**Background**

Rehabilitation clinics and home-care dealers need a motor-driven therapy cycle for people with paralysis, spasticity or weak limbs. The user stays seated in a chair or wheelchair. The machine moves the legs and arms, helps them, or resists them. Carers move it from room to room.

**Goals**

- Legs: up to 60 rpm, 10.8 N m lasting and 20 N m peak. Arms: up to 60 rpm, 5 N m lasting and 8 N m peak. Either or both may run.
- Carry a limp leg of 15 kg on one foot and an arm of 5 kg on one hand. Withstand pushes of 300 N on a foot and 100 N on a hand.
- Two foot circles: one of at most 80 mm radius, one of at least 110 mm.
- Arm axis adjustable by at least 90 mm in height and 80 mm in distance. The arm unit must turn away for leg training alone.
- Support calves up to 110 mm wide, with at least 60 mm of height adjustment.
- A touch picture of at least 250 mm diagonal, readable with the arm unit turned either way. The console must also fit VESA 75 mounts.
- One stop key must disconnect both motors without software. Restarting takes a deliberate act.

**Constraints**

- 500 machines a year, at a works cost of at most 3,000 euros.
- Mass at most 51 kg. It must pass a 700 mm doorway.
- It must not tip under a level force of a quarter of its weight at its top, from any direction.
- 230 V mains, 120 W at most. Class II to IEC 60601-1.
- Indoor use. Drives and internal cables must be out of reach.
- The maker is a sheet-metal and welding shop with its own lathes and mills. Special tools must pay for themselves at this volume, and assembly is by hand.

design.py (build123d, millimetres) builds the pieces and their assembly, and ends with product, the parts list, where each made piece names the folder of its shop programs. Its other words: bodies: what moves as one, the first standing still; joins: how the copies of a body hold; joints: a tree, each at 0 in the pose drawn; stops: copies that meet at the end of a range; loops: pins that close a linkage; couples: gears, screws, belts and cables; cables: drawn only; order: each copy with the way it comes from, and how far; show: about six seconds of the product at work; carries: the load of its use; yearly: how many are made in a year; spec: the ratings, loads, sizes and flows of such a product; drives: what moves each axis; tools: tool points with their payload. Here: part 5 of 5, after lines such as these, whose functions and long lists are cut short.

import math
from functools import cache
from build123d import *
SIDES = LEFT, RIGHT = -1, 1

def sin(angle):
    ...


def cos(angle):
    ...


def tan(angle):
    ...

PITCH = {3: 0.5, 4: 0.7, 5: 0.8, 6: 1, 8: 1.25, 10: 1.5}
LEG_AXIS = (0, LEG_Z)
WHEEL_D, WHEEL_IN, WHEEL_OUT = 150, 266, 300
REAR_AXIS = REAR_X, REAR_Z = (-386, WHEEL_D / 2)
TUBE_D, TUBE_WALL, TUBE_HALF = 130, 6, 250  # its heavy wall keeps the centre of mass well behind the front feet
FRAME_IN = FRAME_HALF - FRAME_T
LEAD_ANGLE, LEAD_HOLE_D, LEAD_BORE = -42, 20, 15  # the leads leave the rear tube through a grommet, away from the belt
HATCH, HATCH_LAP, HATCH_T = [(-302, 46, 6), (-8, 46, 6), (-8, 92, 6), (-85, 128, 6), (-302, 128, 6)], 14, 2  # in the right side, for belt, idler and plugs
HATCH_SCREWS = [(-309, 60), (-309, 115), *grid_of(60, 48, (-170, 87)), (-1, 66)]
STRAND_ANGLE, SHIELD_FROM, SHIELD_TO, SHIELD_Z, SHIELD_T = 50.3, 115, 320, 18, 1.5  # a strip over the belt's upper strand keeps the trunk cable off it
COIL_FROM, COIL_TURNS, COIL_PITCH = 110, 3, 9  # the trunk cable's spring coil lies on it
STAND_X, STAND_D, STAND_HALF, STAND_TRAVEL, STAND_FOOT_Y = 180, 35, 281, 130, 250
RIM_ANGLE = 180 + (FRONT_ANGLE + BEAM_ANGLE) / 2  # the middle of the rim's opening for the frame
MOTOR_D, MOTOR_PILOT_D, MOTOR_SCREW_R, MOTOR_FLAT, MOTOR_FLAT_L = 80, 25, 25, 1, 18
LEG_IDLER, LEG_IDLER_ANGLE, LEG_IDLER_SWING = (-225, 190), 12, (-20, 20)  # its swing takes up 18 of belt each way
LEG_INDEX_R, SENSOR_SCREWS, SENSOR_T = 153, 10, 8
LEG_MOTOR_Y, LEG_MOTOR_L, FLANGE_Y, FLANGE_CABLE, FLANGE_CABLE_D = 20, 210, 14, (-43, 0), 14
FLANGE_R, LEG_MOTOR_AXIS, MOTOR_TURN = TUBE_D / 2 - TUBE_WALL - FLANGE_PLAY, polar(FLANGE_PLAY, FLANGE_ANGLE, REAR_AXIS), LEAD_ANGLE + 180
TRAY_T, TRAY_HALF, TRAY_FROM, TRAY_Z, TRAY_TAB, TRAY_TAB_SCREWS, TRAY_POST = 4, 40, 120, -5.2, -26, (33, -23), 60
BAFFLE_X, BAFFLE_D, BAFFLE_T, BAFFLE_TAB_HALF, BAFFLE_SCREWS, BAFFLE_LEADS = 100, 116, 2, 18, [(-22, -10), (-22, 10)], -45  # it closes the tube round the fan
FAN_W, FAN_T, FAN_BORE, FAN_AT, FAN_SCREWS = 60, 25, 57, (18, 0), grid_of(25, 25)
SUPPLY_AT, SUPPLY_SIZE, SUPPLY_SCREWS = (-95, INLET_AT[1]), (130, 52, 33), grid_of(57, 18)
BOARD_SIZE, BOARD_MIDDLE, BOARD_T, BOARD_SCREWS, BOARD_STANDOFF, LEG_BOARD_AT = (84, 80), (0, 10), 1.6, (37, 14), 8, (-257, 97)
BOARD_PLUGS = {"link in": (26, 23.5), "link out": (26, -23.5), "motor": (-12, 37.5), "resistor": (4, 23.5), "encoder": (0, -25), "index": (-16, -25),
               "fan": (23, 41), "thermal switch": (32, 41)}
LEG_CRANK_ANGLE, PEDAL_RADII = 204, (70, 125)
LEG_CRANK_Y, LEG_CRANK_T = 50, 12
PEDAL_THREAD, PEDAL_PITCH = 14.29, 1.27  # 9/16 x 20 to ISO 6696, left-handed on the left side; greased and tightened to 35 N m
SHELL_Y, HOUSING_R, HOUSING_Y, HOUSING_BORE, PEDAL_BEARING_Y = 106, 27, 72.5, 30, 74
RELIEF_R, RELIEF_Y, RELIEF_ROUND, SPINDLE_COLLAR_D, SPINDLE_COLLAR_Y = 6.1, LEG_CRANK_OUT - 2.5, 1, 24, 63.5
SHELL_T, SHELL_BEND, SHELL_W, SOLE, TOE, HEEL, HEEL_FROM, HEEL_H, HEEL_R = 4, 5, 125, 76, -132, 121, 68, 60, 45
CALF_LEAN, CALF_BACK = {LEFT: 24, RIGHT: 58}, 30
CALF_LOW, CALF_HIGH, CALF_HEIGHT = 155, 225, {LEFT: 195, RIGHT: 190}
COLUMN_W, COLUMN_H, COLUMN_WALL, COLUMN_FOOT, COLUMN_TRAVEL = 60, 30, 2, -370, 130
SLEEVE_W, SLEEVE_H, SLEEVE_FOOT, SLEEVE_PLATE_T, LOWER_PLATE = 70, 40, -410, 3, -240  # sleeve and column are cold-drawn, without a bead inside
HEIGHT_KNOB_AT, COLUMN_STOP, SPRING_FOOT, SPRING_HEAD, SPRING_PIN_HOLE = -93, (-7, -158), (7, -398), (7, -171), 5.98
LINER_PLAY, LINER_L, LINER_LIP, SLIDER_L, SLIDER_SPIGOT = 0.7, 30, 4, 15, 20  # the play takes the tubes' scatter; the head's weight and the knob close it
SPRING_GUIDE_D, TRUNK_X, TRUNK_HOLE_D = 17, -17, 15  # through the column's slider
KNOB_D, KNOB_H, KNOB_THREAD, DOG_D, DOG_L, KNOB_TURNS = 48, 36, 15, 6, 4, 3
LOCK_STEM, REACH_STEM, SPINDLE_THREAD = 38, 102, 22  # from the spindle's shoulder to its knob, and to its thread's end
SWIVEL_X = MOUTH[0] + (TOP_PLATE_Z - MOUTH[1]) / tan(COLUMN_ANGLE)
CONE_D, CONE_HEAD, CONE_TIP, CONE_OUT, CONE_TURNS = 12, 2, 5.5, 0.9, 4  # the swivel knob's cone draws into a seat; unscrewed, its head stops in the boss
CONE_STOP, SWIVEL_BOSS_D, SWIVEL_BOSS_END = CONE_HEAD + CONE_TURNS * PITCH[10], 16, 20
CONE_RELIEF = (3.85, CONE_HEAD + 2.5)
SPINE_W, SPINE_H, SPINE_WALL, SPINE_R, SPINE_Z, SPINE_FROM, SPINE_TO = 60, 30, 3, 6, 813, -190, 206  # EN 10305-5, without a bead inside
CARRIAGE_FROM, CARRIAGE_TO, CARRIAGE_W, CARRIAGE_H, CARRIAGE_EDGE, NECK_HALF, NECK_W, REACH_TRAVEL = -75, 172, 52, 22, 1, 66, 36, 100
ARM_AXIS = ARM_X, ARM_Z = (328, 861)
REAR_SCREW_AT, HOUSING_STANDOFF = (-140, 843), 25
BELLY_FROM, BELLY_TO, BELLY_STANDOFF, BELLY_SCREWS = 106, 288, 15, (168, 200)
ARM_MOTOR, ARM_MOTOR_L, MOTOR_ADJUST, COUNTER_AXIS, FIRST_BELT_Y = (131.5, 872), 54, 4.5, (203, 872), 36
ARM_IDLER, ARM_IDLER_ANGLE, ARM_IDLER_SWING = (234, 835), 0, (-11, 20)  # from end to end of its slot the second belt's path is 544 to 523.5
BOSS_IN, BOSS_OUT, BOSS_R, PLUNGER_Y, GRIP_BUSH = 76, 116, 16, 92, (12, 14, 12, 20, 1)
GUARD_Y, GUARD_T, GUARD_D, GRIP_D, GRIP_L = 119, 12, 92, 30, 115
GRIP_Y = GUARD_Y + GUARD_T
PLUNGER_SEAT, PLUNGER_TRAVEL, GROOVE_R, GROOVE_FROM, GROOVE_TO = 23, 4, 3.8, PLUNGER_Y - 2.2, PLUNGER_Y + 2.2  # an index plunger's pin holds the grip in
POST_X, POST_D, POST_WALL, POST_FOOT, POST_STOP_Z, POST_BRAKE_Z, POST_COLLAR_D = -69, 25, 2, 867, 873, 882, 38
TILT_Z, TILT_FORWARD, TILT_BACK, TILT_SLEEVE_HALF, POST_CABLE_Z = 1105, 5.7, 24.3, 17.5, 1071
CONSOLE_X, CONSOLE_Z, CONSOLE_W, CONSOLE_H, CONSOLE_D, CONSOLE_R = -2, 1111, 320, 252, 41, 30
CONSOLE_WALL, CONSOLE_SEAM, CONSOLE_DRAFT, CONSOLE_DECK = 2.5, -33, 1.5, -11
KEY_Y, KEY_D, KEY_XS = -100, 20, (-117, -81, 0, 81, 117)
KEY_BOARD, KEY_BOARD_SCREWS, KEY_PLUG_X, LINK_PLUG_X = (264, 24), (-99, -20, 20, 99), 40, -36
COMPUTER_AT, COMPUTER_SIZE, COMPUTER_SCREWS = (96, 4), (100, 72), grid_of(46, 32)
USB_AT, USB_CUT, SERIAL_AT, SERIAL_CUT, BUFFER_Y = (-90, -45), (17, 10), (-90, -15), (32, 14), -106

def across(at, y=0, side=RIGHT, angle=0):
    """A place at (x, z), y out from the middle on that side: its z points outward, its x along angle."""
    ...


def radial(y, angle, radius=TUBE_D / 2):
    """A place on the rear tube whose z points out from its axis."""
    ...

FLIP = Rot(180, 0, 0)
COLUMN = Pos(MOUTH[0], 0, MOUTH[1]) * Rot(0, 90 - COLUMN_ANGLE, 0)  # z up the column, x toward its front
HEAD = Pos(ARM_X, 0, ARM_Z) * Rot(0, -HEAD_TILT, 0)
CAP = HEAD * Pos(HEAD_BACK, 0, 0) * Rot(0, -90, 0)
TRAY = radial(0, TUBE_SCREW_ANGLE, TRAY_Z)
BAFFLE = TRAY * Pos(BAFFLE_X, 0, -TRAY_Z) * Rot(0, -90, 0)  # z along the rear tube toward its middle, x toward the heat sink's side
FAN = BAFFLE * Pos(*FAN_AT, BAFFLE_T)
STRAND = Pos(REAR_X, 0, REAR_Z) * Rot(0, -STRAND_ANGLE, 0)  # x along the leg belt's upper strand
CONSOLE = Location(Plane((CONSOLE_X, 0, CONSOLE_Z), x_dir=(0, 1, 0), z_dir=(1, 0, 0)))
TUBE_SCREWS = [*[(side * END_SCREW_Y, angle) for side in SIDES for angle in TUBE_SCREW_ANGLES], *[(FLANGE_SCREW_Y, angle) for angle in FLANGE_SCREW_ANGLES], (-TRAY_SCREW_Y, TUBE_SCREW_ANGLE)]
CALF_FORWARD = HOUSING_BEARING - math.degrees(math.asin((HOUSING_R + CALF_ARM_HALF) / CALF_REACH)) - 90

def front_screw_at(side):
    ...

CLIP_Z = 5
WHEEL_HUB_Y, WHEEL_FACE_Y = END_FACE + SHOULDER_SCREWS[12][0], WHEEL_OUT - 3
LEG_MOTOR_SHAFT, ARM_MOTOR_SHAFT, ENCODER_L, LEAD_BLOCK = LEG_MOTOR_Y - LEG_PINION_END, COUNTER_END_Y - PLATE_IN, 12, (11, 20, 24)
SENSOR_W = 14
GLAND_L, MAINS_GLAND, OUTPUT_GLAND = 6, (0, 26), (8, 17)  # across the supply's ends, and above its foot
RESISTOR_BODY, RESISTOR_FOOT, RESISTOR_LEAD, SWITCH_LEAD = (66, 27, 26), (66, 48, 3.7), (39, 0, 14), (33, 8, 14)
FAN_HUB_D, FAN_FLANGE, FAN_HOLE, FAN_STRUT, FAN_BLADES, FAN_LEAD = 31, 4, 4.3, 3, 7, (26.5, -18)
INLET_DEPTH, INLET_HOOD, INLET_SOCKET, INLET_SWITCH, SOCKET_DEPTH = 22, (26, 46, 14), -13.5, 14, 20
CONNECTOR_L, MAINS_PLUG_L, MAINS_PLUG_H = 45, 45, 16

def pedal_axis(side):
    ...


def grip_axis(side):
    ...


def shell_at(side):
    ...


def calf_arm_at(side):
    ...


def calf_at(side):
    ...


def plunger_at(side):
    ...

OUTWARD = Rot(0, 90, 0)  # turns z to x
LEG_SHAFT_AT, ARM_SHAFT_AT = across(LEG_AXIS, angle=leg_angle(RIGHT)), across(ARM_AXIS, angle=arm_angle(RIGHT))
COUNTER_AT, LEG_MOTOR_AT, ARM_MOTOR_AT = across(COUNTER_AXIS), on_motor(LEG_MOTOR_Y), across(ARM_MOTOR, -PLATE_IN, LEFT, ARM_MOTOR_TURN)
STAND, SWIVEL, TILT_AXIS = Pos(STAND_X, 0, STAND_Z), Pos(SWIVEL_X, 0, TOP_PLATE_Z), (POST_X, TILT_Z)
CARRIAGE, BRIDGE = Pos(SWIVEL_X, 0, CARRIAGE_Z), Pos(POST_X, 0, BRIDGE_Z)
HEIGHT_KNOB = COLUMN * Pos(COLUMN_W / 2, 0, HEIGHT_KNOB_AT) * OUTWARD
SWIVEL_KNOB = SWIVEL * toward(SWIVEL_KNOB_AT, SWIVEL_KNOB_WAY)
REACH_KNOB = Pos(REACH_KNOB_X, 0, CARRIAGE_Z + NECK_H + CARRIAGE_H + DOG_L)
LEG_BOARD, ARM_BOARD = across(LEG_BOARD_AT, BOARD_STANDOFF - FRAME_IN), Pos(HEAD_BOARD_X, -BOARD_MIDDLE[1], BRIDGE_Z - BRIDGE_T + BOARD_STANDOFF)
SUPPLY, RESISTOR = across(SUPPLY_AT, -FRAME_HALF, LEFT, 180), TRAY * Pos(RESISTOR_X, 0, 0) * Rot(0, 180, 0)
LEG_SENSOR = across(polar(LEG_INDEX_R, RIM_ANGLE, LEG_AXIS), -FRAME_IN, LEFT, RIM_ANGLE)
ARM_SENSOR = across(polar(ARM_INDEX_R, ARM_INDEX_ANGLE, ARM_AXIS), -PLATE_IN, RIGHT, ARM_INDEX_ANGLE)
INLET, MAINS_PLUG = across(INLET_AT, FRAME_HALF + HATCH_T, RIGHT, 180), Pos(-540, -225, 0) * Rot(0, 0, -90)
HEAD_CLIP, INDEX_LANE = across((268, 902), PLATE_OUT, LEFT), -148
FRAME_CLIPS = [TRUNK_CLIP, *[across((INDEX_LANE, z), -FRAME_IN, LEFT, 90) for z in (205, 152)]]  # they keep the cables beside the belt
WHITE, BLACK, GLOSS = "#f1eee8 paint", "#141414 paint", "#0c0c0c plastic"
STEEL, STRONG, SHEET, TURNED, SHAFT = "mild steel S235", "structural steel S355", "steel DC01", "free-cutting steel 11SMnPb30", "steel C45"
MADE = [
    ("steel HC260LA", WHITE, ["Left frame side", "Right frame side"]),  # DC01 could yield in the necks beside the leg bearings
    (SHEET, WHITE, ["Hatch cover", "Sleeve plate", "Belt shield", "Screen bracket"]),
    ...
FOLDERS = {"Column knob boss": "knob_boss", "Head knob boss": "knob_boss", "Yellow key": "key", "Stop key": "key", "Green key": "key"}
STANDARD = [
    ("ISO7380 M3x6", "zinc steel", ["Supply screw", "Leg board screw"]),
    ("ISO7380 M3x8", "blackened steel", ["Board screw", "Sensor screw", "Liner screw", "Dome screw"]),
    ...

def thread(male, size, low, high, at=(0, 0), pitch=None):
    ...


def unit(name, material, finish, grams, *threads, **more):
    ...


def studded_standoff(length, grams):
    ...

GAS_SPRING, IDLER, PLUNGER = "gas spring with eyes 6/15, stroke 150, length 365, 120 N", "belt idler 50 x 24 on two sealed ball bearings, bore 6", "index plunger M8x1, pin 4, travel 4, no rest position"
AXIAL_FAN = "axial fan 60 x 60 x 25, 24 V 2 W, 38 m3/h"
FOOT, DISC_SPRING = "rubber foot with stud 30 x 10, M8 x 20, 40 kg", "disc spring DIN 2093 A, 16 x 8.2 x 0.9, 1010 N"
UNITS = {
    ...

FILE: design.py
    "Post plug": unit("tube end plug or cap, plug for tube dia. 25 x 1-2.5", "polyethylene", "#f1eee8 plastic", 2.9),
    "Rivet nut": unit("blind rivet nut M8, flat head, sheet 0.5-3, steel", "zinc steel", "zinc steel", 6.5, thread(False, 8, -8.5, -16.5)),
    "Foot stud": unit(FOOT, "zinc steel", "zinc steel", 17.5, thread(True, 8, 0, 20)),
    "Foot rubber": unit(FOOT, "rubber", "black rubber", 6.5),
    "Gas spring tube": unit(GAS_SPRING, STEEL, "black paint", 90),
    "Gas spring rod": unit(GAS_SPRING, "steel C35", "chrome", 47),
    "Gas spring spacer": unit("round spacer M6 x 10, bore 6.4, outside 12, nylon", "PA6", "white plastic", 0.9),
    "Knob": unit("mushroom knob 48, M10 insert", "bakelite", GLOSS, 62, thread(False, 10, 0, KNOB_THREAD)),
    "Calf knob": unit("star knob 24 with stud M5 x 10", "PA6", GLOSS, 7, thread(True, 5, 0, -10)),
    "Swivel bush": unit("flanged plain bush 25 x 28 x 30, flange 35, wrapped bronze", "phosphor bronze", "bronze", 37),
    "Swivel stop pin": unit("hardened dowel pin 6 m6 x 20, steel, ISO 8734", "hardened steel, 60 HRC", "ground steel", 4.44),
    "Grip bush": unit("flanged plain bush 12 x 14 x 12, flange 20, plastic", "PA6", "dark grey plastic", 0.9),
    "Index plunger": unit(PLUNGER, "mild steel", "blackened steel", 6, thread(True, 8, -1, -15, pitch=1)),
    "Plunger pin": unit(PLUNGER, "steel pin, blackened, with a pa6 knob", "black plastic", 6),
    "Post brake screw": unit("set screw with nylon tip M6 x 8, socket 3", "steel", "blackened steel", 1, thread(True, 6, 1.5, 8)),
    "Housing standoff": studded_standoff(HOUSING_STANDOFF, 9),
    "Belly standoff": studded_standoff(BELLY_STANDOFF, 5),
    "Tray post": unit("hexagon standoff M5 x 60, female-female, 8 across flats, brass", "brass", "nickel", 25, thread(False, 5, 0, 12.5), thread(False, 5, TRAY_POST, TRAY_POST - 12.5)),
    "Post peg": unit("cylindrical handle 10 x 45, M5 insert", "PA6", GLOSS, 6, thread(False, 5, 0, 12)),
    "Tube grommet": unit("rubber grommet for a 20 mm hole, 20 x 15, 6 mm panel", "rubber", "black rubber", 2.2, flexible=True),
    "Post grommet": unit("rubber grommet for a 12 mm hole, 12 x 8, 2 mm panel", "rubber", "black rubber", 0.9, flexible=True),
    "Baffle grommet": unit("rubber grommet for a 12 mm hole, 12 x 8, 2 mm panel", "rubber", "black rubber", 0.9, flexible=True),
    "Console grommet": unit("rubber grommet for a 12 mm hole, 12 x 8, 2.5 mm panel", "rubber", "black rubber", 1, flexible=True),
    "Power supply": unit("medical power supply in a closed plastic case, class II, 2 MOPP, 100-240 V to 24 V 108 W, 4.5 A, current-limited, output decoupled for 35 V fed back, moulded-in leads, 130 x 52 x 33", "PC", "black plastic", 340,
                         *[thread(False, 3, 0, 6, at) for at in SUPPLY_SCREWS]),
    "Brake resistor": unit("aluminium-housed brake resistor 6.8 ohm 100 W, with a two-core lead, and a thermal switch 120 C on a lead of its own", "aluminium", "aluminium", 120),
    "Fan": unit(AXIAL_FAN, "PBT-GF30", "black plastic", 38),
    "Fan rotor": unit(AXIAL_FAN, "PBT-GF30", "black plastic", 26),
    "Mains inlet": unit("IEC appliance inlet with two-pole switch and two fuses T2 A, C18 class II, 10 A, screwed, with insulating terminal cover and cord clamp", "PA6", "black plastic", 40),
    "Cord connector": unit("mains cord 2 x 0.75, connector IEC C17", "PVC", "black plastic", 30),
    "Mains plug": unit("mains plug CEE 7/17 250 V, moulded on", "PVC", "black plastic", 35),
    "Touch display": unit("12.1 inch colour touch display 1280 x 800, 12 V 6 W", "glass", "#3a3b42 plastic", 620),
    "Computer": unit("single-board computer 100 x 72, 24 V 6 W, with CAN, USB and serial port", "FR4", "green plastic", 110),
    "USB socket": unit("USB-A panel socket, snap-in", "PA6", "black plastic", 6),
    "Serial socket": unit("D-sub 9 panel socket, snap-in", "PA6", "black plastic", 10),
}

PIECES = {name: {"folder": FOLDERS.get(name, name.lower().replace(" ", "_")), "material": material, "finish": finish} for material, finish, names in MADE for name in names}
PIECES |= {name: {"bought": size, "finish": finish} for size, finish, names in STANDARD for name in names} | UNITS
SIDE_NAME = {LEFT: "Left", RIGHT: "Right"}
for side in SIDES:
    hand = {"left": True} if side == LEFT else {}
    PIECES[f"{SIDE_NAME[side]} pedal spindle"]["threads"] = [thread(True, PEDAL_THREAD, LEG_CRANK_Y, RELIEF_Y, pitch=PEDAL_PITCH) | hand]
    PIECES[f"{SIDE_NAME[side]} leg crank"]["threads"] = [thread(False, PEDAL_THREAD, 0, LEG_CRANK_T, (radius, 0), PEDAL_PITCH) | hand for radius in PEDAL_RADII]
for name, stem in (("Lock spindle", LOCK_STEM), ("Reach spindle", REACH_STEM)):
    PIECES[name]["threads"] = [thread(True, 10, 0, SPINDLE_THREAD), thread(True, 10, stem - 1, stem + KNOB_THREAD)]
PIECES["Column knob boss"]["threads"] = PIECES["Head knob boss"]["threads"] = [thread(False, 10, -2, 15)]
PIECES["Swivel spindle"]["threads"] = [thread(True, 10, CONE_RELIEF[1], LOCK_STEM + KNOB_THREAD)]
PIECES["Swivel boss"]["threads"] = [thread(False, 10, CONE_STOP, SWIVEL_BOSS_END)]

PER_SIDE = {"Cover standoff": 4, "Cover screw": 4, "Pedal bearing inner ring": 2, "Pedal bearing outer ring": 2, "Pedal ring": 2, "Shell screw": 4, "Strap rivet": 4, "Calf friction washer": 2,
            "Calf disc spring": 3, "Calf rivet": 2, "Side pad": 2, "Housing screw": 2, "Dome screw": 4, "Arm crank screw": 2, "Grip bush": 2}


def numbered(name, last, first=1):
    return [f"{name}-{k}" for k in range(first, last + 1)]


def one(*names):
    return [f"{name}-1" for name in names]


def of(side, *names):
    """The copies on one side: the left ones are numbered first."""
    return [copy for name in names for count in [PER_SIDE.get(name, 1)] for copy in numbered(name, count * (side + 3) // 2, count * (side + 1) // 2 + 1)]


def both(*names):
    return of(LEFT, *names) + of(RIGHT, *names)


def handed(side, name):
    return f"{SIDE_NAME[side]} {name}-1"


def link(side, name):
    return f"{SIDE_NAME[side].lower()} {name}"


BODIES = {
    "frame": one("Left frame side"),
    "stand": one("Stand stem", "Stand tube") + both("Stand plug", "Rivet nut", "Foot stud", "Foot rubber"),
    "leg crank": one("Leg shaft", "Leg key", "Leg pulley", "Index magnet", "Left leg crank", "Right leg crank", "Left pedal spindle", "Right pedal spindle")
    + both("Leg spacer", "Leg bearing inner ring", "Leg circlip", "Crank washer", "Leg crank bolt", "Pedal bearing inner ring", "Pedal circlip"),
    "leg rotor": one("Leg motor rotor", "Leg pinion", "Leg pinion screw"),
    "leg idler": ["Idler roller-1"],
    "fan": one("Fan rotor"),
    "height knob": ["Lock spindle-1", "Knob-1"],
    "column": one("Inner column", "Column slider", "Slider pin", "Gas spring pin", "Top plate", "Swivel pin", "Swivel boss") + both("Gas spring spacer"),
    "gas spring tube": one("Gas spring tube"),
    "gas spring rod": one("Gas spring rod"),
    "swivel knob": ["Swivel spindle-1", "Knob-2"],
    "carriage": one("Carriage", "Swivel bush", "Swivel stop screw", "Swivel stop pin") + numbered("Glide pad", 8) + both("Side pad", "Gib screw"),
    "head": one("Head spine", "Reach stop screw", "Head knob boss", "Bridge", "Left drive plate", "Right drive plate", "Drive rib", "Handle socket", "Post socket", "Arm motor",
                "First arm belt", "Second arm belt", "Head housing", "Belly strip", "End cap", "Cap screw", "Post bush", "Post stop screw", "Post brake screw",
                "Arm idler bolt", "Idler washer", "Arm drive board", "Cable clip")
    + both("Arm hub", "Counter cup", "Arm idler screw", "Counter bearing outer ring", "Arm bearing outer ring", "Housing standoff", "Housing screw", "Belly standoff", "Belly screw",
           "Dome", "Dome screw", "Handle half", "Handle collar", "Handle joiner", "Handle screw", "Handle clamp screw", "Joiner screw", "Housing boss")
    + of(RIGHT, "Idler arm", "Idler hub", "Index sensor") + numbered("Arm motor screw", 4) + numbered("Sensor screw", 4, 3) + numbered("Board standoff", 4) + numbered("Board screw", 4),
    "reach knob": ["Reach spindle-1", "Knob-3"],
    "arm crank": one("Arm shaft", "Arm key", "Arm pulley") + ["Index magnet-2"] + both("Arm spacer", "Arm bearing inner ring", "Arm circlip", "Crank block", "Arm crank", "Arm crank bolt",
                                                                                   "Arm crank screw", "Grip boss", "Grip bush", "Index plunger"),
    "countershaft": one("Counter shaft", "Counter pinion", "Counter pulley", "Pinion key", "Pulley key") + both("Counter spacer", "Counter bearing inner ring", "Counter circlip"),
    "arm rotor": one("Arm motor rotor", "Arm pinion", "Arm pinion screw"),
    "arm idler": ["Idler roller-2"],
    "post": one("Screen post", "Post plug", "Post grommet", "Post peg", "Peg screw", "Tilt sleeve") + both("Tilt friction washer"),
    "console": one("Console front", "Console back", "Display gasket", "Touch display", "Stop key", "Key board", "Console deck", "Computer", "USB socket", "Serial socket", "Console grommet", "Tilt buffer",
                   "Tilt bolt", "Tilt nut") + both("Screen bracket", "Tilt washer", "Tilt disc spring", "Yellow key", "Green key")
    + [copy for name in ("Key board screw", "Deck screw", "Bracket standoff", "Back screw", "Bracket screw") for copy in numbered(name, 4)]
    + numbered("Back standoff", 5) + numbered("Board standoff", 8, 5) + numbered("Board screw", 8, 5),
}
for side in SIDES:
    BODIES[link(side, "wheel")] = of(side, "Wheel")
    BODIES[link(side, "foot shell")] = [handed(side, "foot shell")] + of(side, "Pedal housing", "Pedal bearing outer ring", "Pedal ring", "Heel band", "Sole pad", "Shell screw", "Toe strap",
                                                                         "Instep strap", "Strap rivet", "Shell hook tape", "Sole hook tape", "Calf boss", "Calf pivot", "Calf friction washer",
                                                                         "Calf disc spring", "Ankle pad")
    BODIES[link(side, "calf arm")] = of(side, "Calf arm")
    BODIES[link(side, "calf shell")] = [handed(side, "calf shell")] + of(side, "Calf pad", "Calf strap", "Calf rivet", "Calf hook tape", "Calf nut", "Calf stud", "Calf guide washer",
                                                                         "Calf guide nut", "Calf knob")
    BODIES[link(side, "grip")] = of(side, "Grip spindle", "Hand guard", "Grip")
    BODIES[link(side, "plunger")] = of(side, "Plunger pin")


def joined(how, piece, others):
    return [[other, piece, how] for other in others]


JOINS = [
    *joined("weld", "Left frame side-1", one("Right frame side", "Rear tube", "Leg hub", "Stand guide", "Belt shield", "Column knob boss") + both("Sleeve plate") + numbered("Weld standoff", 4)),
    *joined("weld", "Right frame side-1", ["Rear tube-1", "Leg hub-2", "Stand guide-1"] + both("Sleeve plate", "Weld boss") + numbered("Frame clip", len(FRAME_CLIPS))),
    *joined("weld", "Column sleeve-1", one("Column knob boss", "Gas spring seat") + both("Sleeve plate", "Weld boss")),
    *joined("glue", "Stand guide-1", one("Nose bush")),
    *joined("press", "Right frame side-1", numbered("Hatch nut", len(HATCH_SCREWS))),
    *joined("press", "Hatch cover-1", both("Inlet nut")),
    *joined("press", "Mains inlet-1", one("Cord connector")),  # it is plugged in, and pulls out by hand
    *joined("glue", "Left drive plate-1", one("Cable clip")),
    *joined("weld", "Stand tube-1", one("Stand stem")),
    *joined("press", "Stand tube-1", both("Stand plug")),
    *joined("crimp", "Stand tube-1", both("Rivet nut")),
    *joined("press", "Tray-1", one("Tray stud") + both("Baffle nut")),
    *joined("press", "Leg shaft-1", both("Leg bearing inner ring") + one("Left leg crank", "Right leg crank")),
    *joined("glue", "Leg pulley-1", ["Index magnet-1"]),
    *joined("weld", "Top plate-1", one("Inner column", "Swivel pin", "Swivel boss")),
    *joined("press", "Inner column-1", one("Slider pin", "Gas spring pin")),
    *joined("press", "Carriage-1", one("Swivel bush", "Swivel stop pin") + numbered("Glide pad", 8) + both("Side pad")),
    *joined("weld", "Head spine-1", one("Head knob boss", "Bridge", "Left drive plate", "Right drive plate", "Drive rib", "Handle socket") + both("Housing boss")),
    *joined("clamp", "Handle socket-1", both("Handle half")),
    *joined("weld", "Drive rib-1", one("Left drive plate", "Right drive plate")),
    *joined("weld", "Bridge-1", one("Post socket")),
    *joined("press", "Bridge-1", numbered("Board standoff", 4)),
    *joined("press", "Counter shaft-1", both("Counter bearing inner ring")),
    *joined("press", "Arm shaft-1", both("Arm bearing inner ring", "Crank block")),
    *joined("glue", "Arm pulley-1", ["Index magnet-2"]),
    *joined("weld", "Screen post-1", one("Tilt sleeve")),
    *joined("press", "Screen post-1", one("Post plug")),
    *joined("press", "Console deck-1", numbered("Bracket standoff", 4) + numbered("Back standoff", 5) + numbered("Board standoff", 8, 5)),
    *joined("snap", "Console back-1", one("USB socket", "Serial socket")),
    *joined("glue", "Console back-1", one("Tilt buffer")),
    *joined("glue", "Console front-1", one("Display gasket")),
]
LOCKED = [
    *zip(numbered("Knob", 3), one("Lock spindle", "Swivel spindle", "Reach spindle")),
    one("Leg pinion screw", "Leg pinion"), one("Arm pinion screw", "Arm pinion"), one("Swivel stop screw", "Carriage"), one("Post stop screw", "Post socket"),
    *[(screw, f"{piece}-1") for piece, screws in (("Leg shaft", both("Leg crank bolt")), ("Arm shaft", both("Arm crank bolt")), ("Motor flange", numbered("Tube screw", 9, 7))) for screw in screws],
    *[(screw, f"{piece}-1") for name, piece in (("Handle screw", "Handle joiner"), ("Handle clamp screw", "Handle socket"), ("Gib screw", "Carriage")) for screw in both(name)],
    *[(screw, f"Idler arm-{k}") for k, drive in ((1, "Leg"), (2, "Arm")) for screw in (f"{drive} idler bolt-1", *both(f"{drive} idler screw"))],
    *[(screw, *of(side, piece)) for side in SIDES for name, piece in (("Wheel axle", "Tube end"), ("Shell screw", "Pedal housing"), ("Calf pivot", "Calf boss"),
                                                                      ("Arm crank screw", "Crank block"), ("Index plunger", "Grip boss")) for screw in of(side, name)],
]
JOINS += [[*pair, "glue"] for pair in LOCKED]
for side in SIDES:
    for how, piece, others in (
            ("press", handed(side, "frame side"), ["Cover standoff"]), ("snap", handed(side, "frame side"), ["Drain plug"]),
            ("weld", handed(side, "foot shell"), ["Heel band", "Calf boss"]), ("glue", handed(side, "foot shell"), ["Sole pad", "Ankle pad", "Shell hook tape", "Sole hook tape"]),
            ("press", handed(side, "calf shell"), ["Calf nut", "Calf stud"]), ("glue", handed(side, "calf shell"), ["Calf pad", "Calf hook tape"]),
            ("weld", handed(side, "drive plate"), ["Arm hub", "Counter cup"]), ("press", handed(side, "pedal spindle"), ["Pedal bearing inner ring"])):
        JOINS += joined(how, piece, of(side, *others))
    for how, piece, others in (
            ("press", "Leg hub", ["Leg bearing outer ring"]), ("press", "Pedal housing", ["Pedal bearing outer ring"]),
            ("press", "Counter cup", ["Counter bearing outer ring"]), ("press", "Arm hub", ["Arm bearing outer ring"]),
            ("press", "Handle half", ["Handle collar"]), ("weld", "Arm crank", ["Grip boss"]), ("press", "Grip boss", ["Grip bush"]), ("press", "Grip spindle", ["Hand guard", "Grip"])):
        JOINS += joined(how, *of(side, piece), of(side, *others))


def point(place, *at):
    return [round(v, 3) for v in (place * Pos(*at or (0, 0, 0))).position]


def heading(place, *way):
    """The place's z axis, or another direction of it."""
    return [round(v, 6) for v in (place * Pos(*way or (0, 0, 1))).position - place.position]


def joint(name, kind, on, moves, place, **more):
    return {"name": name, "type": kind, "on": on, "moves": moves, "at": point(place), "axis": heading(place), **more}


def axle(name, on, at, **more):
    return joint(name, "hinge", on, name, across(at), **more)


def stops(name, travel, *pairs):
    return [{"joint": name, "at": at, "between": list(pair)} for at, pair in zip(travel, pairs * 2)]


RELEASED, SWIVEL_RELEASED = 360 * KNOB_TURNS, 360 * CONE_TURNS
HEIGHT_KNOB_OUT, REACH_KNOB_OUT = (360 * turns for turns in (23, 20))  # each spindle is then clear of its thread and boss

JOINTS = [
    joint("stand", "slide", "frame", "stand", STAND * OUTWARD, range=[0, STAND_TRAVEL], holds_by=one("Stand nut", "Stand stem")),
    axle("leg crank", "frame", LEG_AXIS), axle("leg rotor", "frame", LEG_MOTOR_AXIS), axle("leg idler", "frame", LEG_IDLER), joint("fan", "hinge", "frame", "fan", FAN),
    joint("height knob", "screw", "frame", "height knob", HEIGHT_KNOB, pitch=PITCH[10], range=[0, HEIGHT_KNOB_OUT], comes_out=True),
    joint("height", "slide", "frame", "column", COLUMN, range=[0, COLUMN_TRAVEL], after={"height knob": RELEASED}, holds_by=one("Lock spindle", "Inner column")),  # it is set in six steps
    joint("gas spring eye", "hinge", "column", "gas spring tube", COLUMN * across(SPRING_HEAD), range=[-1, 1]),
    joint("gas spring", "slide", "gas spring tube", "gas spring rod", COLUMN * Pos(SPRING_FOOT[0], 0, SPRING_FOOT[1]) * FLIP, range=[-12, COLUMN_TRAVEL + 8]),
    joint("swivel knob", "screw", "column", "swivel knob", SWIVEL_KNOB, pitch=PITCH[10], range=[0, SWIVEL_RELEASED]),
    joint("swivel", "hinge", "column", "carriage", CARRIAGE, range=[0, 180], after={"swivel knob": SWIVEL_RELEASED}, holds_by=one("Swivel spindle", "Carriage")),
    joint("reach", "slide", "carriage", "head", Pos(SWIVEL_X, 0, SPINE_Z) * OUTWARD, range=[0, REACH_TRAVEL], after={"reach knob": 360}, holds_by=one("Reach spindle", "Carriage")),
    joint("reach knob", "screw", "head", "reach knob", REACH_KNOB, pitch=PITCH[10], range=[0, REACH_KNOB_OUT], comes_out=True),
    axle("arm crank", "head", ARM_AXIS), axle("countershaft", "head", COUNTER_AXIS), axle("arm rotor", "head", ARM_MOTOR), axle("arm idler", "head", ARM_IDLER),
    joint("screen turn", "hinge", "head", "post", Pos(POST_X, 0, POST_STOP_Z), range=[0, 180], holds_by=one("Post brake screw", "Screen post")),
    joint("screen tilt", "hinge", "post", "console", across(TILT_AXIS, 0, LEFT), range=[-TILT_FORWARD, TILT_BACK], holds_by=one("Tilt friction washer", "Screen bracket")),
]
STOPS = [
    *stops("stand", (0, STAND_TRAVEL), ["Stand stem-1", "Stand screw-2"], one("Stand stem", "Stand screw")),
    *stops("height", (0, COLUMN_TRAVEL), one("Inner column", "Column stop screw")),
    *stops("swivel knob", (0, SWIVEL_RELEASED), one("Swivel spindle", "Carriage"), one("Swivel spindle", "Swivel boss")),
    *stops("swivel", (0, 180), one("Swivel stop pin", "Top plate")),
    *stops("reach", (0, REACH_TRAVEL), one("Head spine", "Carriage"), one("Reach stop screw", "Carriage")),
    *stops("screen turn", (0, 180), one("Screen post", "Post stop screw")),
    *stops("screen tilt", (-TILT_FORWARD, TILT_BACK), one("Tilt buffer", "Screen post"), one("Console back", "Post plug")),
]

for side in SIDES:
    lean = [round(CALF_LEAN[side] - CALF_FORWARD, 2), CALF_LEAN[side] + CALF_BACK]
    slide = [CALF_LOW - CALF_HEIGHT[side], CALF_HIGH - CALF_HEIGHT[side]]
    JOINTS += [
        joint(link(side, "wheel"), "hinge", "frame", link(side, "wheel"), across(REAR_AXIS, side * WHEEL_HUB_Y)),
        joint(link(side, "pedal"), "hinge", "leg crank", link(side, "foot shell"), across(pedal_axis(side), side * (SHELL_Y - 12)), holds_by="hand"),
        joint(link(side, "calf swing"), "hinge", link(side, "foot shell"), link(side, "calf arm"), calf_arm_at(side) * across((0, 0)), range=lean,
              holds_by=[of(side, "Calf friction washer")[1], *of(side, "Calf arm")]),
        joint(link(side, "calf height"), "slide", link(side, "calf arm"), link(side, "calf shell"), calf_at(side), range=slide, holds_by=of(side, "Calf knob", "Calf arm")),
        joint(link(side, "grip"), "hinge", "arm crank", link(side, "grip"), across(grip_axis(side), side * PLUNGER_Y)),  # it also pulls out, with its plunger drawn
        joint(link(side, "grip release"), "slide", "arm crank", link(side, "plunger"), plunger_at(side), range=[0, PLUNGER_TRAVEL]),
    ]
    STOPS += stops(link(side, "calf swing"), lean, of(side, "Calf arm", "Pedal housing"))
    STOPS += stops(link(side, "calf height"), slide, of(side, "Calf knob", "Calf arm"), of(side, "Calf stud", "Calf arm"))


def step(way, travel, copies, **more):
    return {"put": copies, "from": list(way), "travel": travel, **more}


def start(*copies):
    return {"put": list(copies)}


def group(name, *steps):
    return {"group": name, "steps": list(steps)}


def out(side):
    return 0, side, 0


def from_side(side, travel, *names):
    """One step for each name; a pair of names goes in together."""
    return [step(out(side), travel, of(side, *([name] if isinstance(name, str) else name))) for name in names]


def from_sides(travel, *names):
    return from_side(LEFT, travel, *names) + from_side(RIGHT, travel, *names)


def bearing(name):
    return f"{name} bearing inner ring", f"{name} bearing outer ring"


def tube_screws(first, last):
    return [step(heading(radial(*TUBE_SCREWS[k - 1])), 20, [f"Tube screw-{k}"]) for k in range(first, last + 1)]


def idler_group(k, *stack):
    return group(f"idler {k}", start(f"Idler arm-{k}"), *[step(out(LEFT), 45, copies) for copies in stack])


def slanted(angle):
    return round(cos(angle), 6), 0, round(sin(angle), 6)


UP, DOWN, FRONT, REAR = (0, 0, 1), (0, 0, -1), (1, 0, 0), (-1, 0, 0)
UP_COLUMN, DOWN_COLUMN, TRAY_UP, TRAY_DOWN = heading(COLUMN), heading(COLUMN * FLIP), heading(TRAY), heading(TRAY * FLIP)

# Belts are laid round their pulleys ("threaded") and the flat-cut straps are bent by hand as they are riveted on ("wound")
FRAME_ORDER = [
    start("Left frame side-1"),
    step(out(LEFT), 30, ["Leg hub-1"]),
    step(out(RIGHT), 30, of(LEFT, "Cover standoff") + numbered("Weld standoff", 4)),
    step(out(RIGHT), 320, one("Rear tube")),
    step(out(RIGHT), 70, one("Stand guide", "Belt shield")),
    group("sleeve", start("Column sleeve-1"), step(UP_COLUMN, 260, ["Sleeve plate-2"]), step(UP_COLUMN, 20, ["Sleeve plate-1"]), step(out(RIGHT), 20, both("Weld boss")),
          step(heading(HEIGHT_KNOB), 20, one("Column knob boss")), step(DOWN_COLUMN, 30, one("Gas spring seat"))),
    step(out(RIGHT), 80, ["@sleeve"]),
    group("right side", start("Right frame side-1"), step(out(RIGHT), 30, ["Leg hub-2"]),
          step(out(LEFT), 30, of(RIGHT, "Cover standoff") + numbered("Hatch nut", len(HATCH_SCREWS)) + numbered("Frame clip", len(FRAME_CLIPS)))),
    step(out(RIGHT), 280, ["@right side"]),
    *from_sides(20, "Drain plug"),
    {"put": one("Tube grommet"), "path": [[-20 * v for v in slanted(LEAD_ANGLE)], [0, -TUBE_HALF - 20, 0]]},
    step(FRONT, 60, one("Nose bush")),
    group("stand", start("Stand tube-1"), step(REAR, 30, one("Stand stem")), step(REAR, 220, one("Stand nut")), *from_sides(20, "Stand plug"), step(DOWN, 20, both("Rivet nut")),
          step(DOWN, 20, both("Foot stud", "Foot rubber"))),
    step(FRONT, 320, ["@stand"]),
    step(DOWN, 25, both("Stand screw")),
    group("leg motor", start("Leg motor-1", "Leg motor rotor-1"), step(out(LEFT), 50, one("Motor flange")), step(out(LEFT), 20, numbered("Leg motor screw", 4)),
          step(out(LEFT), 40, one("Leg pinion")), step(slanted(MOTOR_TURN), 15, one("Leg pinion screw"))),
    step(out(RIGHT), 280, ["@leg motor"]),
    *tube_screws(7, 9),
    idler_group(1, one("Idler spacer"), one("Idler hub", "Idler roller"), one("Leg idler bolt")),
    {"put": ["@idler 1"], "path": [[0, -3, 0], [0, 0, -103], [0, 80, 0]]},
    step(out(RIGHT), 25, both("Leg idler screw")),
    step(slanted(-5), 330, ["Index sensor-1"]),
    step(out(RIGHT), 15, numbered("Sensor screw", 2)),
    group("leg pulley", start("Leg pulley-1"), step(out(RIGHT), 10, ["Index magnet-1"])),
    step(slanted(RIM_ANGLE - 180), 400, ["@leg pulley"]),
    {"put": one("Leg belt"), "in_place": "threaded"},
    group("leg shaft", start("Leg shaft-1"), step(heading(LEG_SHAFT_AT, 1, 0, 0), 10, one("Leg key"))),
    step(out(RIGHT), 120, ["@leg shaft"]),
    *from_sides(60, "Leg spacer", bearing("Leg"), "Leg circlip", "Disc rim", "Disc cover", "Cover screw"),
    step(out(RIGHT), 30, ["Tube end-2"]),
    group("fan", start("Fan baffle-1"), step(out(LEFT), 15, one("Baffle grommet")), step(out(RIGHT), 20, one("Fan", "Fan rotor")), step(out(LEFT), 15, numbered("Fan screw", 4))),
    group("tray", start("Tray-1"), step(TRAY_DOWN, 20, one("Tray stud")), step(out(LEFT), 15, both("Baffle nut")), step(TRAY_UP, 20, one("Heat sink")), step(TRAY_DOWN, 40, one("Brake resistor")),
          step(TRAY_DOWN, 20, numbered("Resistor screw", 4)), step(TRAY_UP, 20, one("Tray post")), step(out(LEFT), 30, ["Tube end-1"]), step(out(RIGHT), 160, both("Tray screw")),
          step(out(RIGHT), 20, ["@fan"]), step(out(RIGHT), 40, both("Baffle screw"))),
    step(out(LEFT), 200, ["@tray"]),
    *tube_screws(1, 6), *tube_screws(10, 10),
    *from_sides(50, "Wheel", "Wheel axle"),
]
for side in SIDES:
    (inner, second_inner), (outer, second_outer), (ring, second_ring), (washer, second_washer) = (of(side, name) for name in (*bearing("Pedal"), "Pedal ring", "Calf friction washer"))
    pedal, shell, calf = (link(side, name) for name in ("pedal", "foot shell", "calf shell"))
    FRAME_ORDER += [
        step(out(side), 20, [handed(side, "leg crank")]), *from_side(side, 30, "Crank washer", "Leg crank bolt"),
        group(calf, start(handed(side, "calf shell")), *from_side(side, 15, ("Calf nut", "Calf stud")), step(heading(calf_at(side)), 100, of(side, "Calf pad")),
              *from_side(side, 15, "Calf hook tape"), {"put": of(side, "Calf strap"), "in_place": "wound"}, step(out(-side), 15, of(side, "Calf rivet"))),
        group(shell, start(handed(side, "foot shell")), step(FRONT, 60, of(side, "Heel band")), step(out(-side), 20, of(side, "Calf boss")),
              step(UP, 130, of(side, "Sole pad")), *from_side(side, 15, "Shell hook tape"), step(DOWN, 15, of(side, "Sole hook tape")),
              {"put": of(side, "Toe strap", "Instep strap"), "in_place": "wound"}, step(out(-side), 15, of(side, "Strap rivet")),
              *[step(out(-side), 25, copies) for copies in ([washer], of(side, "Calf arm"), [second_washer], *[[disc] for disc in of(side, "Calf disc spring")], of(side, "Calf pivot"))],
              step(out(side), 20, [f"@{calf}"]), *[step(out(-side), 20, of(side, name)) for name in ("Calf guide washer", "Calf guide nut", "Calf knob")]),
        group(pedal, start(handed(side, "pedal spindle")),
              *[step(out(side), 40, copies) for copies in (of(side, "Pedal housing"), [inner, outer], [ring], [second_inner, second_outer], of(side, "Pedal circlip"), [second_ring])],
              step(out(side), 60, [f"@{shell}"]), *from_side(side, 20, "Shell screw"), step(UP, 110, of(side, "Ankle pad"))),
        step(out(side), 40, [f"@{pedal}"]),
    ]

HEAD_ORDER = [
    start("Head spine-1"),
    step(UP, 30, one("Head knob boss", "Handle socket", "Drive rib")),
    group("bridge", start("Bridge-1"), step(DOWN, 50, numbered("Board standoff", 4)), step(UP, 20, one("Post socket"))),
    step(UP, 50, ["@bridge"]),
    step(out(LEFT), 30, one("Left drive plate")), step(out(RIGHT), 30, one("Right drive plate")),
    *from_sides(30, ("Arm hub", "Counter cup", "Housing boss"), "Housing standoff"),
    step(DOWN, 20, both("Belly standoff")),
    step(UP, 20, one("Arm drive board")), step(UP, 20, numbered("Board screw", 4)),
    step(UP, 40, ["Index sensor-2"]), step(out(LEFT), 15, [*numbered("Sensor screw", 4, 3), "Cable clip-1"]),
    group("arm motor", start("Arm motor-1", "Arm motor rotor-1"), step(out(RIGHT), 30, one("Arm pinion")), step(FRONT, 15, one("Arm pinion screw"))),
    step(out(LEFT), 90, ["@arm motor"]), step(out(RIGHT), 20, numbered("Arm motor screw", 4)),
    idler_group(2, of(RIGHT, "Idler hub", "Idler roller"), one("Idler washer"), one("Arm idler bolt")), step(DOWN, 80, ["@idler 2"]), step(out(RIGHT), 20, both("Arm idler screw")),
    step(UP, 80, one("Counter pinion")),
    group("arm pulley", start("Arm pulley-1"), step(out(LEFT), 10, ["Index magnet-2"])),
    step(FRONT, 120, ["@arm pulley"]),
    {"put": one("Second arm belt"), "in_place": "threaded"},
    group("counter shaft", start("Counter shaft-1"), step(FRONT, 10, one("Pinion key"))),
    step(out(RIGHT), 80, ["@counter shaft"]),
    *from_sides(40, "Counter spacer", bearing("Counter")),
    step(FRONT, 10, one("Pulley key")), step(out(RIGHT), 30, one("Counter pulley")), *from_sides(20, "Counter circlip"),
    {"put": one("First arm belt"), "in_place": "threaded"},
    group("arm shaft", start("Arm shaft-1"), step(heading(ARM_SHAFT_AT, 1, 0, 0), 10, one("Arm key"))),
    step(out(RIGHT), 200, ["@arm shaft"]),
    *from_sides(90, "Arm spacer", bearing("Arm"), "Arm circlip"),
    group("carriage", start("Carriage-1"), step(DOWN, 40, one("Swivel bush", "Swivel stop pin") + numbered("Glide pad", 4)), step(UP, 10, numbered("Glide pad", 8, 5)),
          *from_sides(15, "Side pad"), step(out(LEFT), 50, both("Gib screw"))),
    step(REAR, 420, ["@carriage"]), step(out(RIGHT), 20, one("Reach stop screw")),
]

CONSOLE_ORDER = [
    start("Console front-1"),
    step(REAR, 50, one("Display gasket")),
    step(REAR, 50, one("Touch display", "Stop key") + both("Yellow key", "Green key")),
    step(REAR, 40, one("Key board")), step(REAR, 40, numbered("Key board screw", 4)),
    group("deck", start("Console deck-1"), step(FRONT, 40, numbered("Bracket standoff", 4) + numbered("Back standoff", 5) + numbered("Board standoff", 8, 5))),
    step(REAR, 40, ["@deck"]), step(REAR, 40, numbered("Deck screw", 4)),
    step(REAR, 40, one("Computer")), step(REAR, 40, numbered("Board screw", 8, 5)),
    group("back", start("Console back-1"), step(REAR, 30, one("USB socket", "Serial socket", "Console grommet", "Tilt buffer"))),
    step(REAR, 40, ["@back"]), step(REAR, 20, numbered("Back screw", 4)),
    step(REAR, 20, both("Screen bracket")), step(REAR, 15, numbered("Bracket screw", 4)),
]

ORDER = [
    *FRAME_ORDER,
    group("top plate", start("Top plate-1"), step(UP, 20, one("Swivel pin")), step(heading(SWIVEL_KNOB), 20, one("Swivel boss"))),
    group("column", start("Inner column-1"), step(UP, 40, ["@top plate"]), step(DOWN_COLUMN, 400, one("Column liner")),
          step(DOWN_COLUMN, 230, both("Gas spring spacer")), step(DOWN_COLUMN, 230, one("Gas spring tube", "Gas spring rod")), step(out(LEFT), 40, one("Gas spring pin")),
          step(DOWN_COLUMN, 120, one("Column slider")), step(out(LEFT), 40, one("Slider pin"))),
    # The column stands on the free gas spring while its eye is pinned in the seat; it is then pushed down for the stop screw and the knob's pin
    step(UP_COLUMN, 440, ["@column"]), step(out(RIGHT), 60, one("Gas spring screw")), step(UP_COLUMN, 15, both("Liner screw")),
    step(out(RIGHT), 60, one("Column stop screw")), step(heading(HEIGHT_KNOB), 60, one("Lock spindle")), step(heading(HEIGHT_KNOB), 30, ["Knob-1"]),
    step(out(RIGHT), 70, one("Leg drive board")), step(out(RIGHT), 70, numbered("Leg board screw", 4)),
    group("hatch", start("Hatch cover-1"), step(out(LEFT), 20, both("Inlet nut") + one("Power supply")), step(out(RIGHT), 15, numbered("Supply screw", 4)),
          step(out(RIGHT), 50, one("Mains inlet")), step(out(RIGHT), 15, both("Inlet screw"))),
    step(out(RIGHT), 50, ["@hatch"]), step(out(RIGHT), 15, numbered("Hatch screw", len(HATCH_SCREWS))),
    step(heading(SWIVEL_KNOB * FLIP), 60, one("Swivel spindle")), step(heading(SWIVEL_KNOB), 30, ["Knob-2"]),
    group("head", *HEAD_ORDER),
    step(UP, 60, ["@head"]), step(out(RIGHT), 35, one("Swivel stop screw")),
    step(heading(HEAD, -1, 0, 0), 560, one("Head housing")),
    *[step(way, 15, [screw]) for side in SIDES for way, screw in zip((out(side), heading(front_screw_at(side))), of(side, "Housing screw"))],
    step(DOWN, 20, one("Belly strip")), step(DOWN, 15, both("Belly screw")),
    step(UP, 130, one("Reach spindle")), step(UP, 30, ["Knob-3"]),
    *[group(link(side, "handle"), start(*of(side, "Handle half")), step(out(-side), 70, of(side, "Handle collar"))) for side in SIDES],
    step(out(LEFT), 80, ["@left handle"]), step(out(RIGHT), 90, both("Handle joiner")), step(out(RIGHT), 80, ["@right handle"]),
    step(REAR, 60, both("Handle screw", "Joiner screw")), step(REAR, 70, both("Handle clamp screw")),
    step(UP, 60, one("Post bush")),
    group("post", start("Screen post-1"), step(out(LEFT), 40, one("Tilt sleeve")), step(UP, 20, one("Post plug")), step(FRONT, 15, one("Post grommet"))),
    step(UP, 60, ["@post"]), step(REAR, 20, one("Post stop screw", "Post brake screw")), step(out(LEFT), 40, one("Peg screw")), step(out(RIGHT), 20, one("Post peg")),
    step(heading(CAP), 45, one("End cap")), step(heading(CAP), 45, one("Cap screw")),
    *from_sides(120, "Dome", "Dome screw", "Crank block"),
    *[group(link(side, "arm crank"), start(*of(side, "Arm crank")), *from_side(side, 40, "Grip boss"), *[step(out(way * side), 20, [bush]) for way, bush in zip(SIDES, of(side, "Grip bush"))],
            *from_side(side, 50, "Grip spindle"), *from_side(side, 70, "Hand guard", "Grip"), step(heading(plunger_at(side)), 25, of(side, "Index plunger", "Plunger pin"))) for side in SIDES],
    *[step(out(side), 40, [f"@{link(side, 'arm crank')}"]) for side in SIDES],
    *from_sides(25, ("Arm crank bolt", "Arm crank screw"), "Tilt friction washer"),
    group("console", *CONSOLE_ORDER),
    step(FRONT, 60, ["@console"]),
    *from_sides(15, "Tilt washer"), step(out(LEFT), 70, one("Tilt bolt")),
    *[step(out(RIGHT), 20, [copy]) for copy in both("Tilt disc spring") + one("Tilt nut")],
    step(out(RIGHT), 30, one("Cord connector")), step(UP, 30, one("Mains plug")),
]


def run(body, place, *points):
    return [(body, (place * Pos(*at)).position) for at in points]


def plugged(body, board, name, height, aside=0):
    """Out of a drive board's socket and up to that height."""
    return run(body, board * Pos(aside, 0, 0), (*BOARD_PLUGS[name], BOARD_T), (*BOARD_PLUGS[name], BOARD_T + height))


def cable(d, *runs, finish="black rubber"):
    """A cable along straight runs, each corner bent to a little over three diameters."""
    way = [corner for part in runs for corner in part]
    legs = [(b - a).normalized() for (_, a), (_, b) in zip(way, way[1:])]
    through = [(*way[0], legs[0])]
    for (body, here), before, after in zip(way[1:], legs, legs[1:]):
        cut = 3.1 * d * tan(before.get_angle(after) / 2)
        through += [(body, here - before * cut, before), (body, here + after * cut, after)] if cut > 0.5 else [(body, here, after)]
    through.append((*way[-1], legs[-1]))
    return {"d": d, "finish": finish, "through": [[body, [round(v, 2) for v in at], [round(v, 4) for v in along]] for body, at, along in through]}


HERE, LEADS = Location(), across(REAR_AXIS, angle=LEAD_ANGLE)  # x points out through the rear tube's grommet
BOARD_UP, LEAD_R, LEAD_OUT, LEAD_Y = 20, 46, 79, LEG_MOTOR_Y + LEG_MOTOR_L - 2 - LEAD_BLOCK[2]
ARM_LEAD_X, COMPUTER_EDGE, CONSOLE_RUN = -MOTOR_D / 2 - LEAD_BLOCK[0], COMPUTER_AT[0] - COMPUTER_SIZE[0] / 2, -25.5
GLAND_END, WALL_RUN, COIL_Z = SUPPLY_SIZE[0] / 2 + GLAND_L, FRAME_IN - CLIP_Z, SHIELD_Z + SHIELD_T + 3.5
COIL = [(COIL_FROM + k * COIL_PITCH / 4, WALL_RUN * (1, -1, -1, 1)[k % 4], COIL_Z + 2 * WALL_RUN * (1, 1, 0, 0)[k % 4]) for k in range(4 * COIL_TURNS)]  # it stretches as the column rises

# Electrics
# 100-240 V, 1.2 A at most: cord, inlet with a T2 A fuse in each pole and a two-pole switch, and 17 mm of the class II supply's own sheathed lead, clamped in the inlet's
#   terminal cover. Inlet and supply sit on the hatch cover, so that no mains wire lies loose, passes an edge or comes near metal.
# 24 V 4.5 A from the supply, which limits its current: to the leg drive board, on through the trunk to the arm drive board, on to the key board and the computer.
#   Both drives share a limit of 90 W. Pedalled motors lift the 24 V to the chopper's voltage; the supply's output blocks that, and it runs on.
# 5 V 1 A and 3.3 V from each drive board's own converter: its controller, CAN, encoder and index sensor. 12 V 0.5 A from the computer: the display.
# Leg motor (4.2 A) and arm motor (2.1 A): the H-bridge of their own board, by a two-core lead each. The boards cut the current at 7.6 A and 3.4 A (20 and 8 N m)
#   without the software, and each motor has a thermal cut-out; there are no holding brakes.
# Encoders and index sensors: inputs of their own board, by a lead each. Brake resistor: the leg board's chopper, from 27 V (107 W), by a two-core lead.
#   Its thermal switch is an input of that board: when it opens, both drives ease their braking, and the chopper's path stays whole. The fan runs while the machine is on.
# Stop key: its break contact feeds a self-holding relay on the key board, which feeds the run core of the link cables and by it a relay in each motor's lead.
#   The key, a broken core or a pulled plug parts both motors from their bridges; only the first green key starts them again.
#   Each parted motor lies across a 5 W halt resistor, behind a PTC that trips below that power.
CABLES = [
    cable(7, run("frame", INLET, (0, INLET_SOCKET, CONNECTOR_L), (0, INLET_SOCKET, 85)),
          run("frame", HERE, (-255, 170, 3.5), (-690, 170, 3.5), (-660, 10, 3.5), (-580, -20, 3.5), (-540, -130, MAINS_PLUG_H / 2)), run("frame", MAINS_PLUG, (0, 0, MAINS_PLUG_H / 2))),
    cable(5, run("frame", INLET, (-INLET_HOOD[0] / 2, 0, -HATCH_T - MAINS_GLAND[1])), run("frame", SUPPLY, (GLAND_END, *MAINS_GLAND))),
    cable(5, run("frame", SUPPLY, (-GLAND_END, *OUTPUT_GLAND), (-GLAND_END - 18, *OUTPUT_GLAND)), run("frame", HERE, (-6, 13, 108), (-213, 13, 108)),
          plugged("frame", LEG_BOARD, "link in", 31)[::-1]),
    cable(5, plugged("frame", LEG_BOARD, "motor", BOARD_UP), run("frame", LEADS, (LEAD_OUT, 2, 2), (LEAD_R, 2, 2), (LEAD_R, 2, LEAD_Y))),
    cable(3, plugged("frame", LEG_BOARD, "encoder", BOARD_UP), run("frame", LEADS, (LEAD_OUT, -3.5, 2), (LEAD_R, -3.5, 2), (LEAD_R, -3.5, LEAD_Y))),
    cable(4, plugged("frame", LEG_BOARD, "resistor", BOARD_UP), run("frame", HERE, (-262, 2, 38)), run("frame", LEADS, (LEAD_OUT, 0, -4), (LEAD_R, 0, -4), (LEAD_R, 0, -50)),
          run("frame", BAFFLE, (BAFFLE_LEADS, -1.2, 50), (BAFFLE_LEADS, -1.2, -18)), run("frame", RESISTOR, (52, *RESISTOR_LEAD[1:]), RESISTOR_LEAD)),
    cable(2, plugged("frame", LEG_BOARD, "thermal switch", 12), run("frame", HERE, (-240, -6, 22)), run("frame", LEADS, (LEAD_OUT, 4.5, -3), (LEAD_R, 4.5, -3), (LEAD_R, 4.5, -56)),
          run("frame", BAFFLE, (BAFFLE_LEADS, 2.2, 44), (BAFFLE_LEADS, 2.2, -18)), run("frame", RESISTOR, (52, *SWITCH_LEAD[1:]), SWITCH_LEAD)),
    *[cable(1.3, plugged("frame", LEG_BOARD, "fan", 12, k), run("frame", HERE, (-248 + k / 2, -7, 36 - k), (-305, -8, 31 - k)),
            run("frame", LEADS * Pos(0, k, 0), (LEAD_OUT, -4.5, -2.5), (LEAD_R, -4.5, -2.5), (LEAD_R, -4.5, -35)),
            run("frame", FAN * Pos(0, k, 0), (*FAN_LEAD, FAN_T + 15), (*FAN_LEAD, FAN_T)), finish=colour) for k, colour in ((-0.8, "red plastic"), (0.8, "black plastic"))],
    cable(3, plugged("frame", LEG_BOARD, "index", 30), run("frame", HERE, (-255, 12, 136), (-185, 14, 136), (INDEX_LANE, WALL_RUN, 125), (INDEX_LANE, WALL_RUN, 220), (-205, 24, 234)),
          run("frame", LEG_SENSOR, (30, 0, SENSOR_T / 2), (SENSOR_W / 2, 0, SENSOR_T / 2))),
    cable(7, plugged("frame", LEG_BOARD, "link out", 41), run("frame", STRAND, (COIL_FROM, WALL_RUN, -25), *COIL),
          run("frame", COLUMN, (TRUNK_X, 0, SLEEVE_FOOT - 20)), run("column", COLUMN, (TRUNK_X, 0, COLUMN_FOOT - SLIDER_L), (TRUNK_X, 0, -60)),
          run("column", SWIVEL, (0, 0, -25), (0, 0, 80)), run("head", HERE, (-25, -18.8, 855), (-95, -18.8, 855), (-95, 18.8, 831.7), (78, 18.8, 831.7), (78, 13.5, 893)),
          plugged("head", ARM_BOARD, "link in", 24)[::-1]),
    cable(5, plugged("head", ARM_BOARD, "motor", BOARD_UP), run("head", HERE, (10, -8, 889)), run("head", ARM_MOTOR_AT, (ARM_LEAD_X - 35, 0, 35), (ARM_LEAD_X, 0, 35))),
    cable(3, plugged("head", ARM_BOARD, "encoder", 26), run("head", HERE, (40, -31, 895)), run("head", ARM_MOTOR_AT, (ARM_LEAD_X - 20, 4, 49), (ARM_LEAD_X, 4, 49))),
    cable(3, plugged("head", ARM_BOARD, "index", 24), run("head", HERE, (0, -15, 898), (100, -12, 916), (180, -14, 918), (205, -30, 915)), run("head", HEAD_CLIP, (-25, 0, CLIP_Z), (18, 0, CLIP_Z)),
          run("head", ARM_SENSOR, (26, -25, -10), (26, 0, SENSOR_T / 2), (SENSOR_W / 2, 0, SENSOR_T / 2))),
    cable(5, plugged("head", ARM_BOARD, "link out", 18), run("head", HERE, (66, -21, 887), (66, -17, 838), (-20, -17, 838), (POST_X, 0, 840)),
          run("post", HERE, (POST_X, 0, 890), (POST_X - 6.5, 0, 920), (POST_X - 6.5, 0, POST_CABLE_Z)),
          run("console", CONSOLE, (0, POST_CABLE_Z - CONSOLE_Z, CONSOLE_RUN), (LINK_PLUG_X, KEY_Y, -30), (LINK_PLUG_X, KEY_Y, CONSOLE_DECK - BOARD_T))),
    cable(3, run("console", CONSOLE, (COMPUTER_EDGE, 20, CONSOLE_RUN), (15, 20, CONSOLE_RUN), (10, 60, CONSOLE_RUN), (10, 60, CONSOLE_DECK)), finish="grey plastic"),
    cable(4, run("console", CONSOLE, (COMPUTER_AT[0] - 26, COMPUTER_AT[1] - COMPUTER_SIZE[1] / 2, CONSOLE_RUN), (COMPUTER_AT[0] - 26, -60, CONSOLE_RUN), (KEY_PLUG_X, KEY_Y, CONSOLE_RUN),
                 (KEY_PLUG_X, KEY_Y, CONSOLE_DECK - BOARD_T)), finish="grey plastic"),
    *[cable(3, run("console", CONSOLE, (x + cut[0] / 2, y, CONSOLE_RUN), (-58, y, CONSOLE_RUN), (-45, to, CONSOLE_RUN), (COMPUTER_EDGE, to, CONSOLE_RUN)), finish="grey plastic")
      for (x, y), cut, to in ((USB_AT, USB_CUT, -6), (SERIAL_AT, SERIAL_CUT, 6))],
]


def pedalling(turns):
    return {"leg crank": -360 * turns, "arm crank": -360 * turns, **{link(side, name): 360 * turns for side in SIDES for name in ("pedal", "grip")}}


product = {
    "name": "Motor-driven therapy cycle for legs and arms",
    "yearly": 500,
    "pieces": PIECES,
    "bodies": BODIES,
    "joins": JOINS,
    "joints": JOINTS,
    "stops": STOPS,
    "loops": [{"between": ["gas spring rod", "frame"], "at": point(COLUMN * across(SPRING_FOOT)), "axis": [0, 1, 0]}],
    "couples": [
        {"follows": "leg rotor", "drive": "leg crank", "between": one("Leg pinion", "Leg pulley"), "belt": "Leg belt-1"},
        {"follows": "leg idler", "drive": "leg crank", "between": one("Idler roller", "Leg pulley"), "belt": "Leg belt-1", "crossed": True},
        {"follows": "countershaft", "drive": "arm crank", "between": one("Counter pinion", "Arm pulley"), "belt": "Second arm belt-1"},
        {"follows": "arm idler", "drive": "arm crank", "between": ["Idler roller-2", "Arm pulley-1"], "belt": "Second arm belt-1", "crossed": True},
        {"follows": "arm rotor", "drive": "countershaft", "between": one("Arm pinion", "Counter pulley"), "belt": "First arm belt-1"},
    ],
    "drives": [  # at the belts' cords the ratios are 14.4 and 16.6; each stage loses 3%
        {"joint": "leg crank", "by": one("Leg motor", "Leg motor rotor"), "rated": 10.8, "peak": 20, "speed": 360, "brake": False},
        {"joint": "arm crank", "by": one("Arm motor", "Arm motor rotor"), "rated": 5, "peak": 8, "speed": 360, "brake": False},
    ],
    "tools": [{"on": handed(side, "foot shell"), "at": point(shell_at(side), 0, side * SHELL_W / 2, 0), "payload_kg": 15} for side in SIDES]  # the ankle: over the sole's middle, on the free axis
    + [{"on": of(side, "Grip")[0], "at": point(across(grip_axis(side), GRIP_Y + GRIP_L / 2, side)), "payload_kg": 5} for side in SIDES],
    "cables": CABLES,
    "order": ORDER,
    "show": [
        {"move": {"stand": STAND_TRAVEL, "height knob": RELEASED, "reach knob": 360}, "seconds": 0.6},
        {"move": {"height": 78, "reach": 50, "screen tilt": 15}, "seconds": 1},
        {"move": {"height knob": 0, "reach knob": 0}, "seconds": 0.4},
        {"move": pedalling(3), "seconds": 4, "steady": True},
        {"move": {"swivel knob": SWIVEL_RELEASED}, "seconds": 0.3},
        {"move": {"swivel": 180, "screen turn": 180}, "seconds": 1.4},
    ],
    "carries": [{"on": both("Sole pad"), "newtons": 300}, {"on": both("Grip"), "newtons": 100}],
    "spec": {"size": [None, 2 * WHEEL_OUT, 1240], "grams": 51000, "volts": 230, "watts": 120, "mates": [["Console back-1", "VESA 75"]]},
}
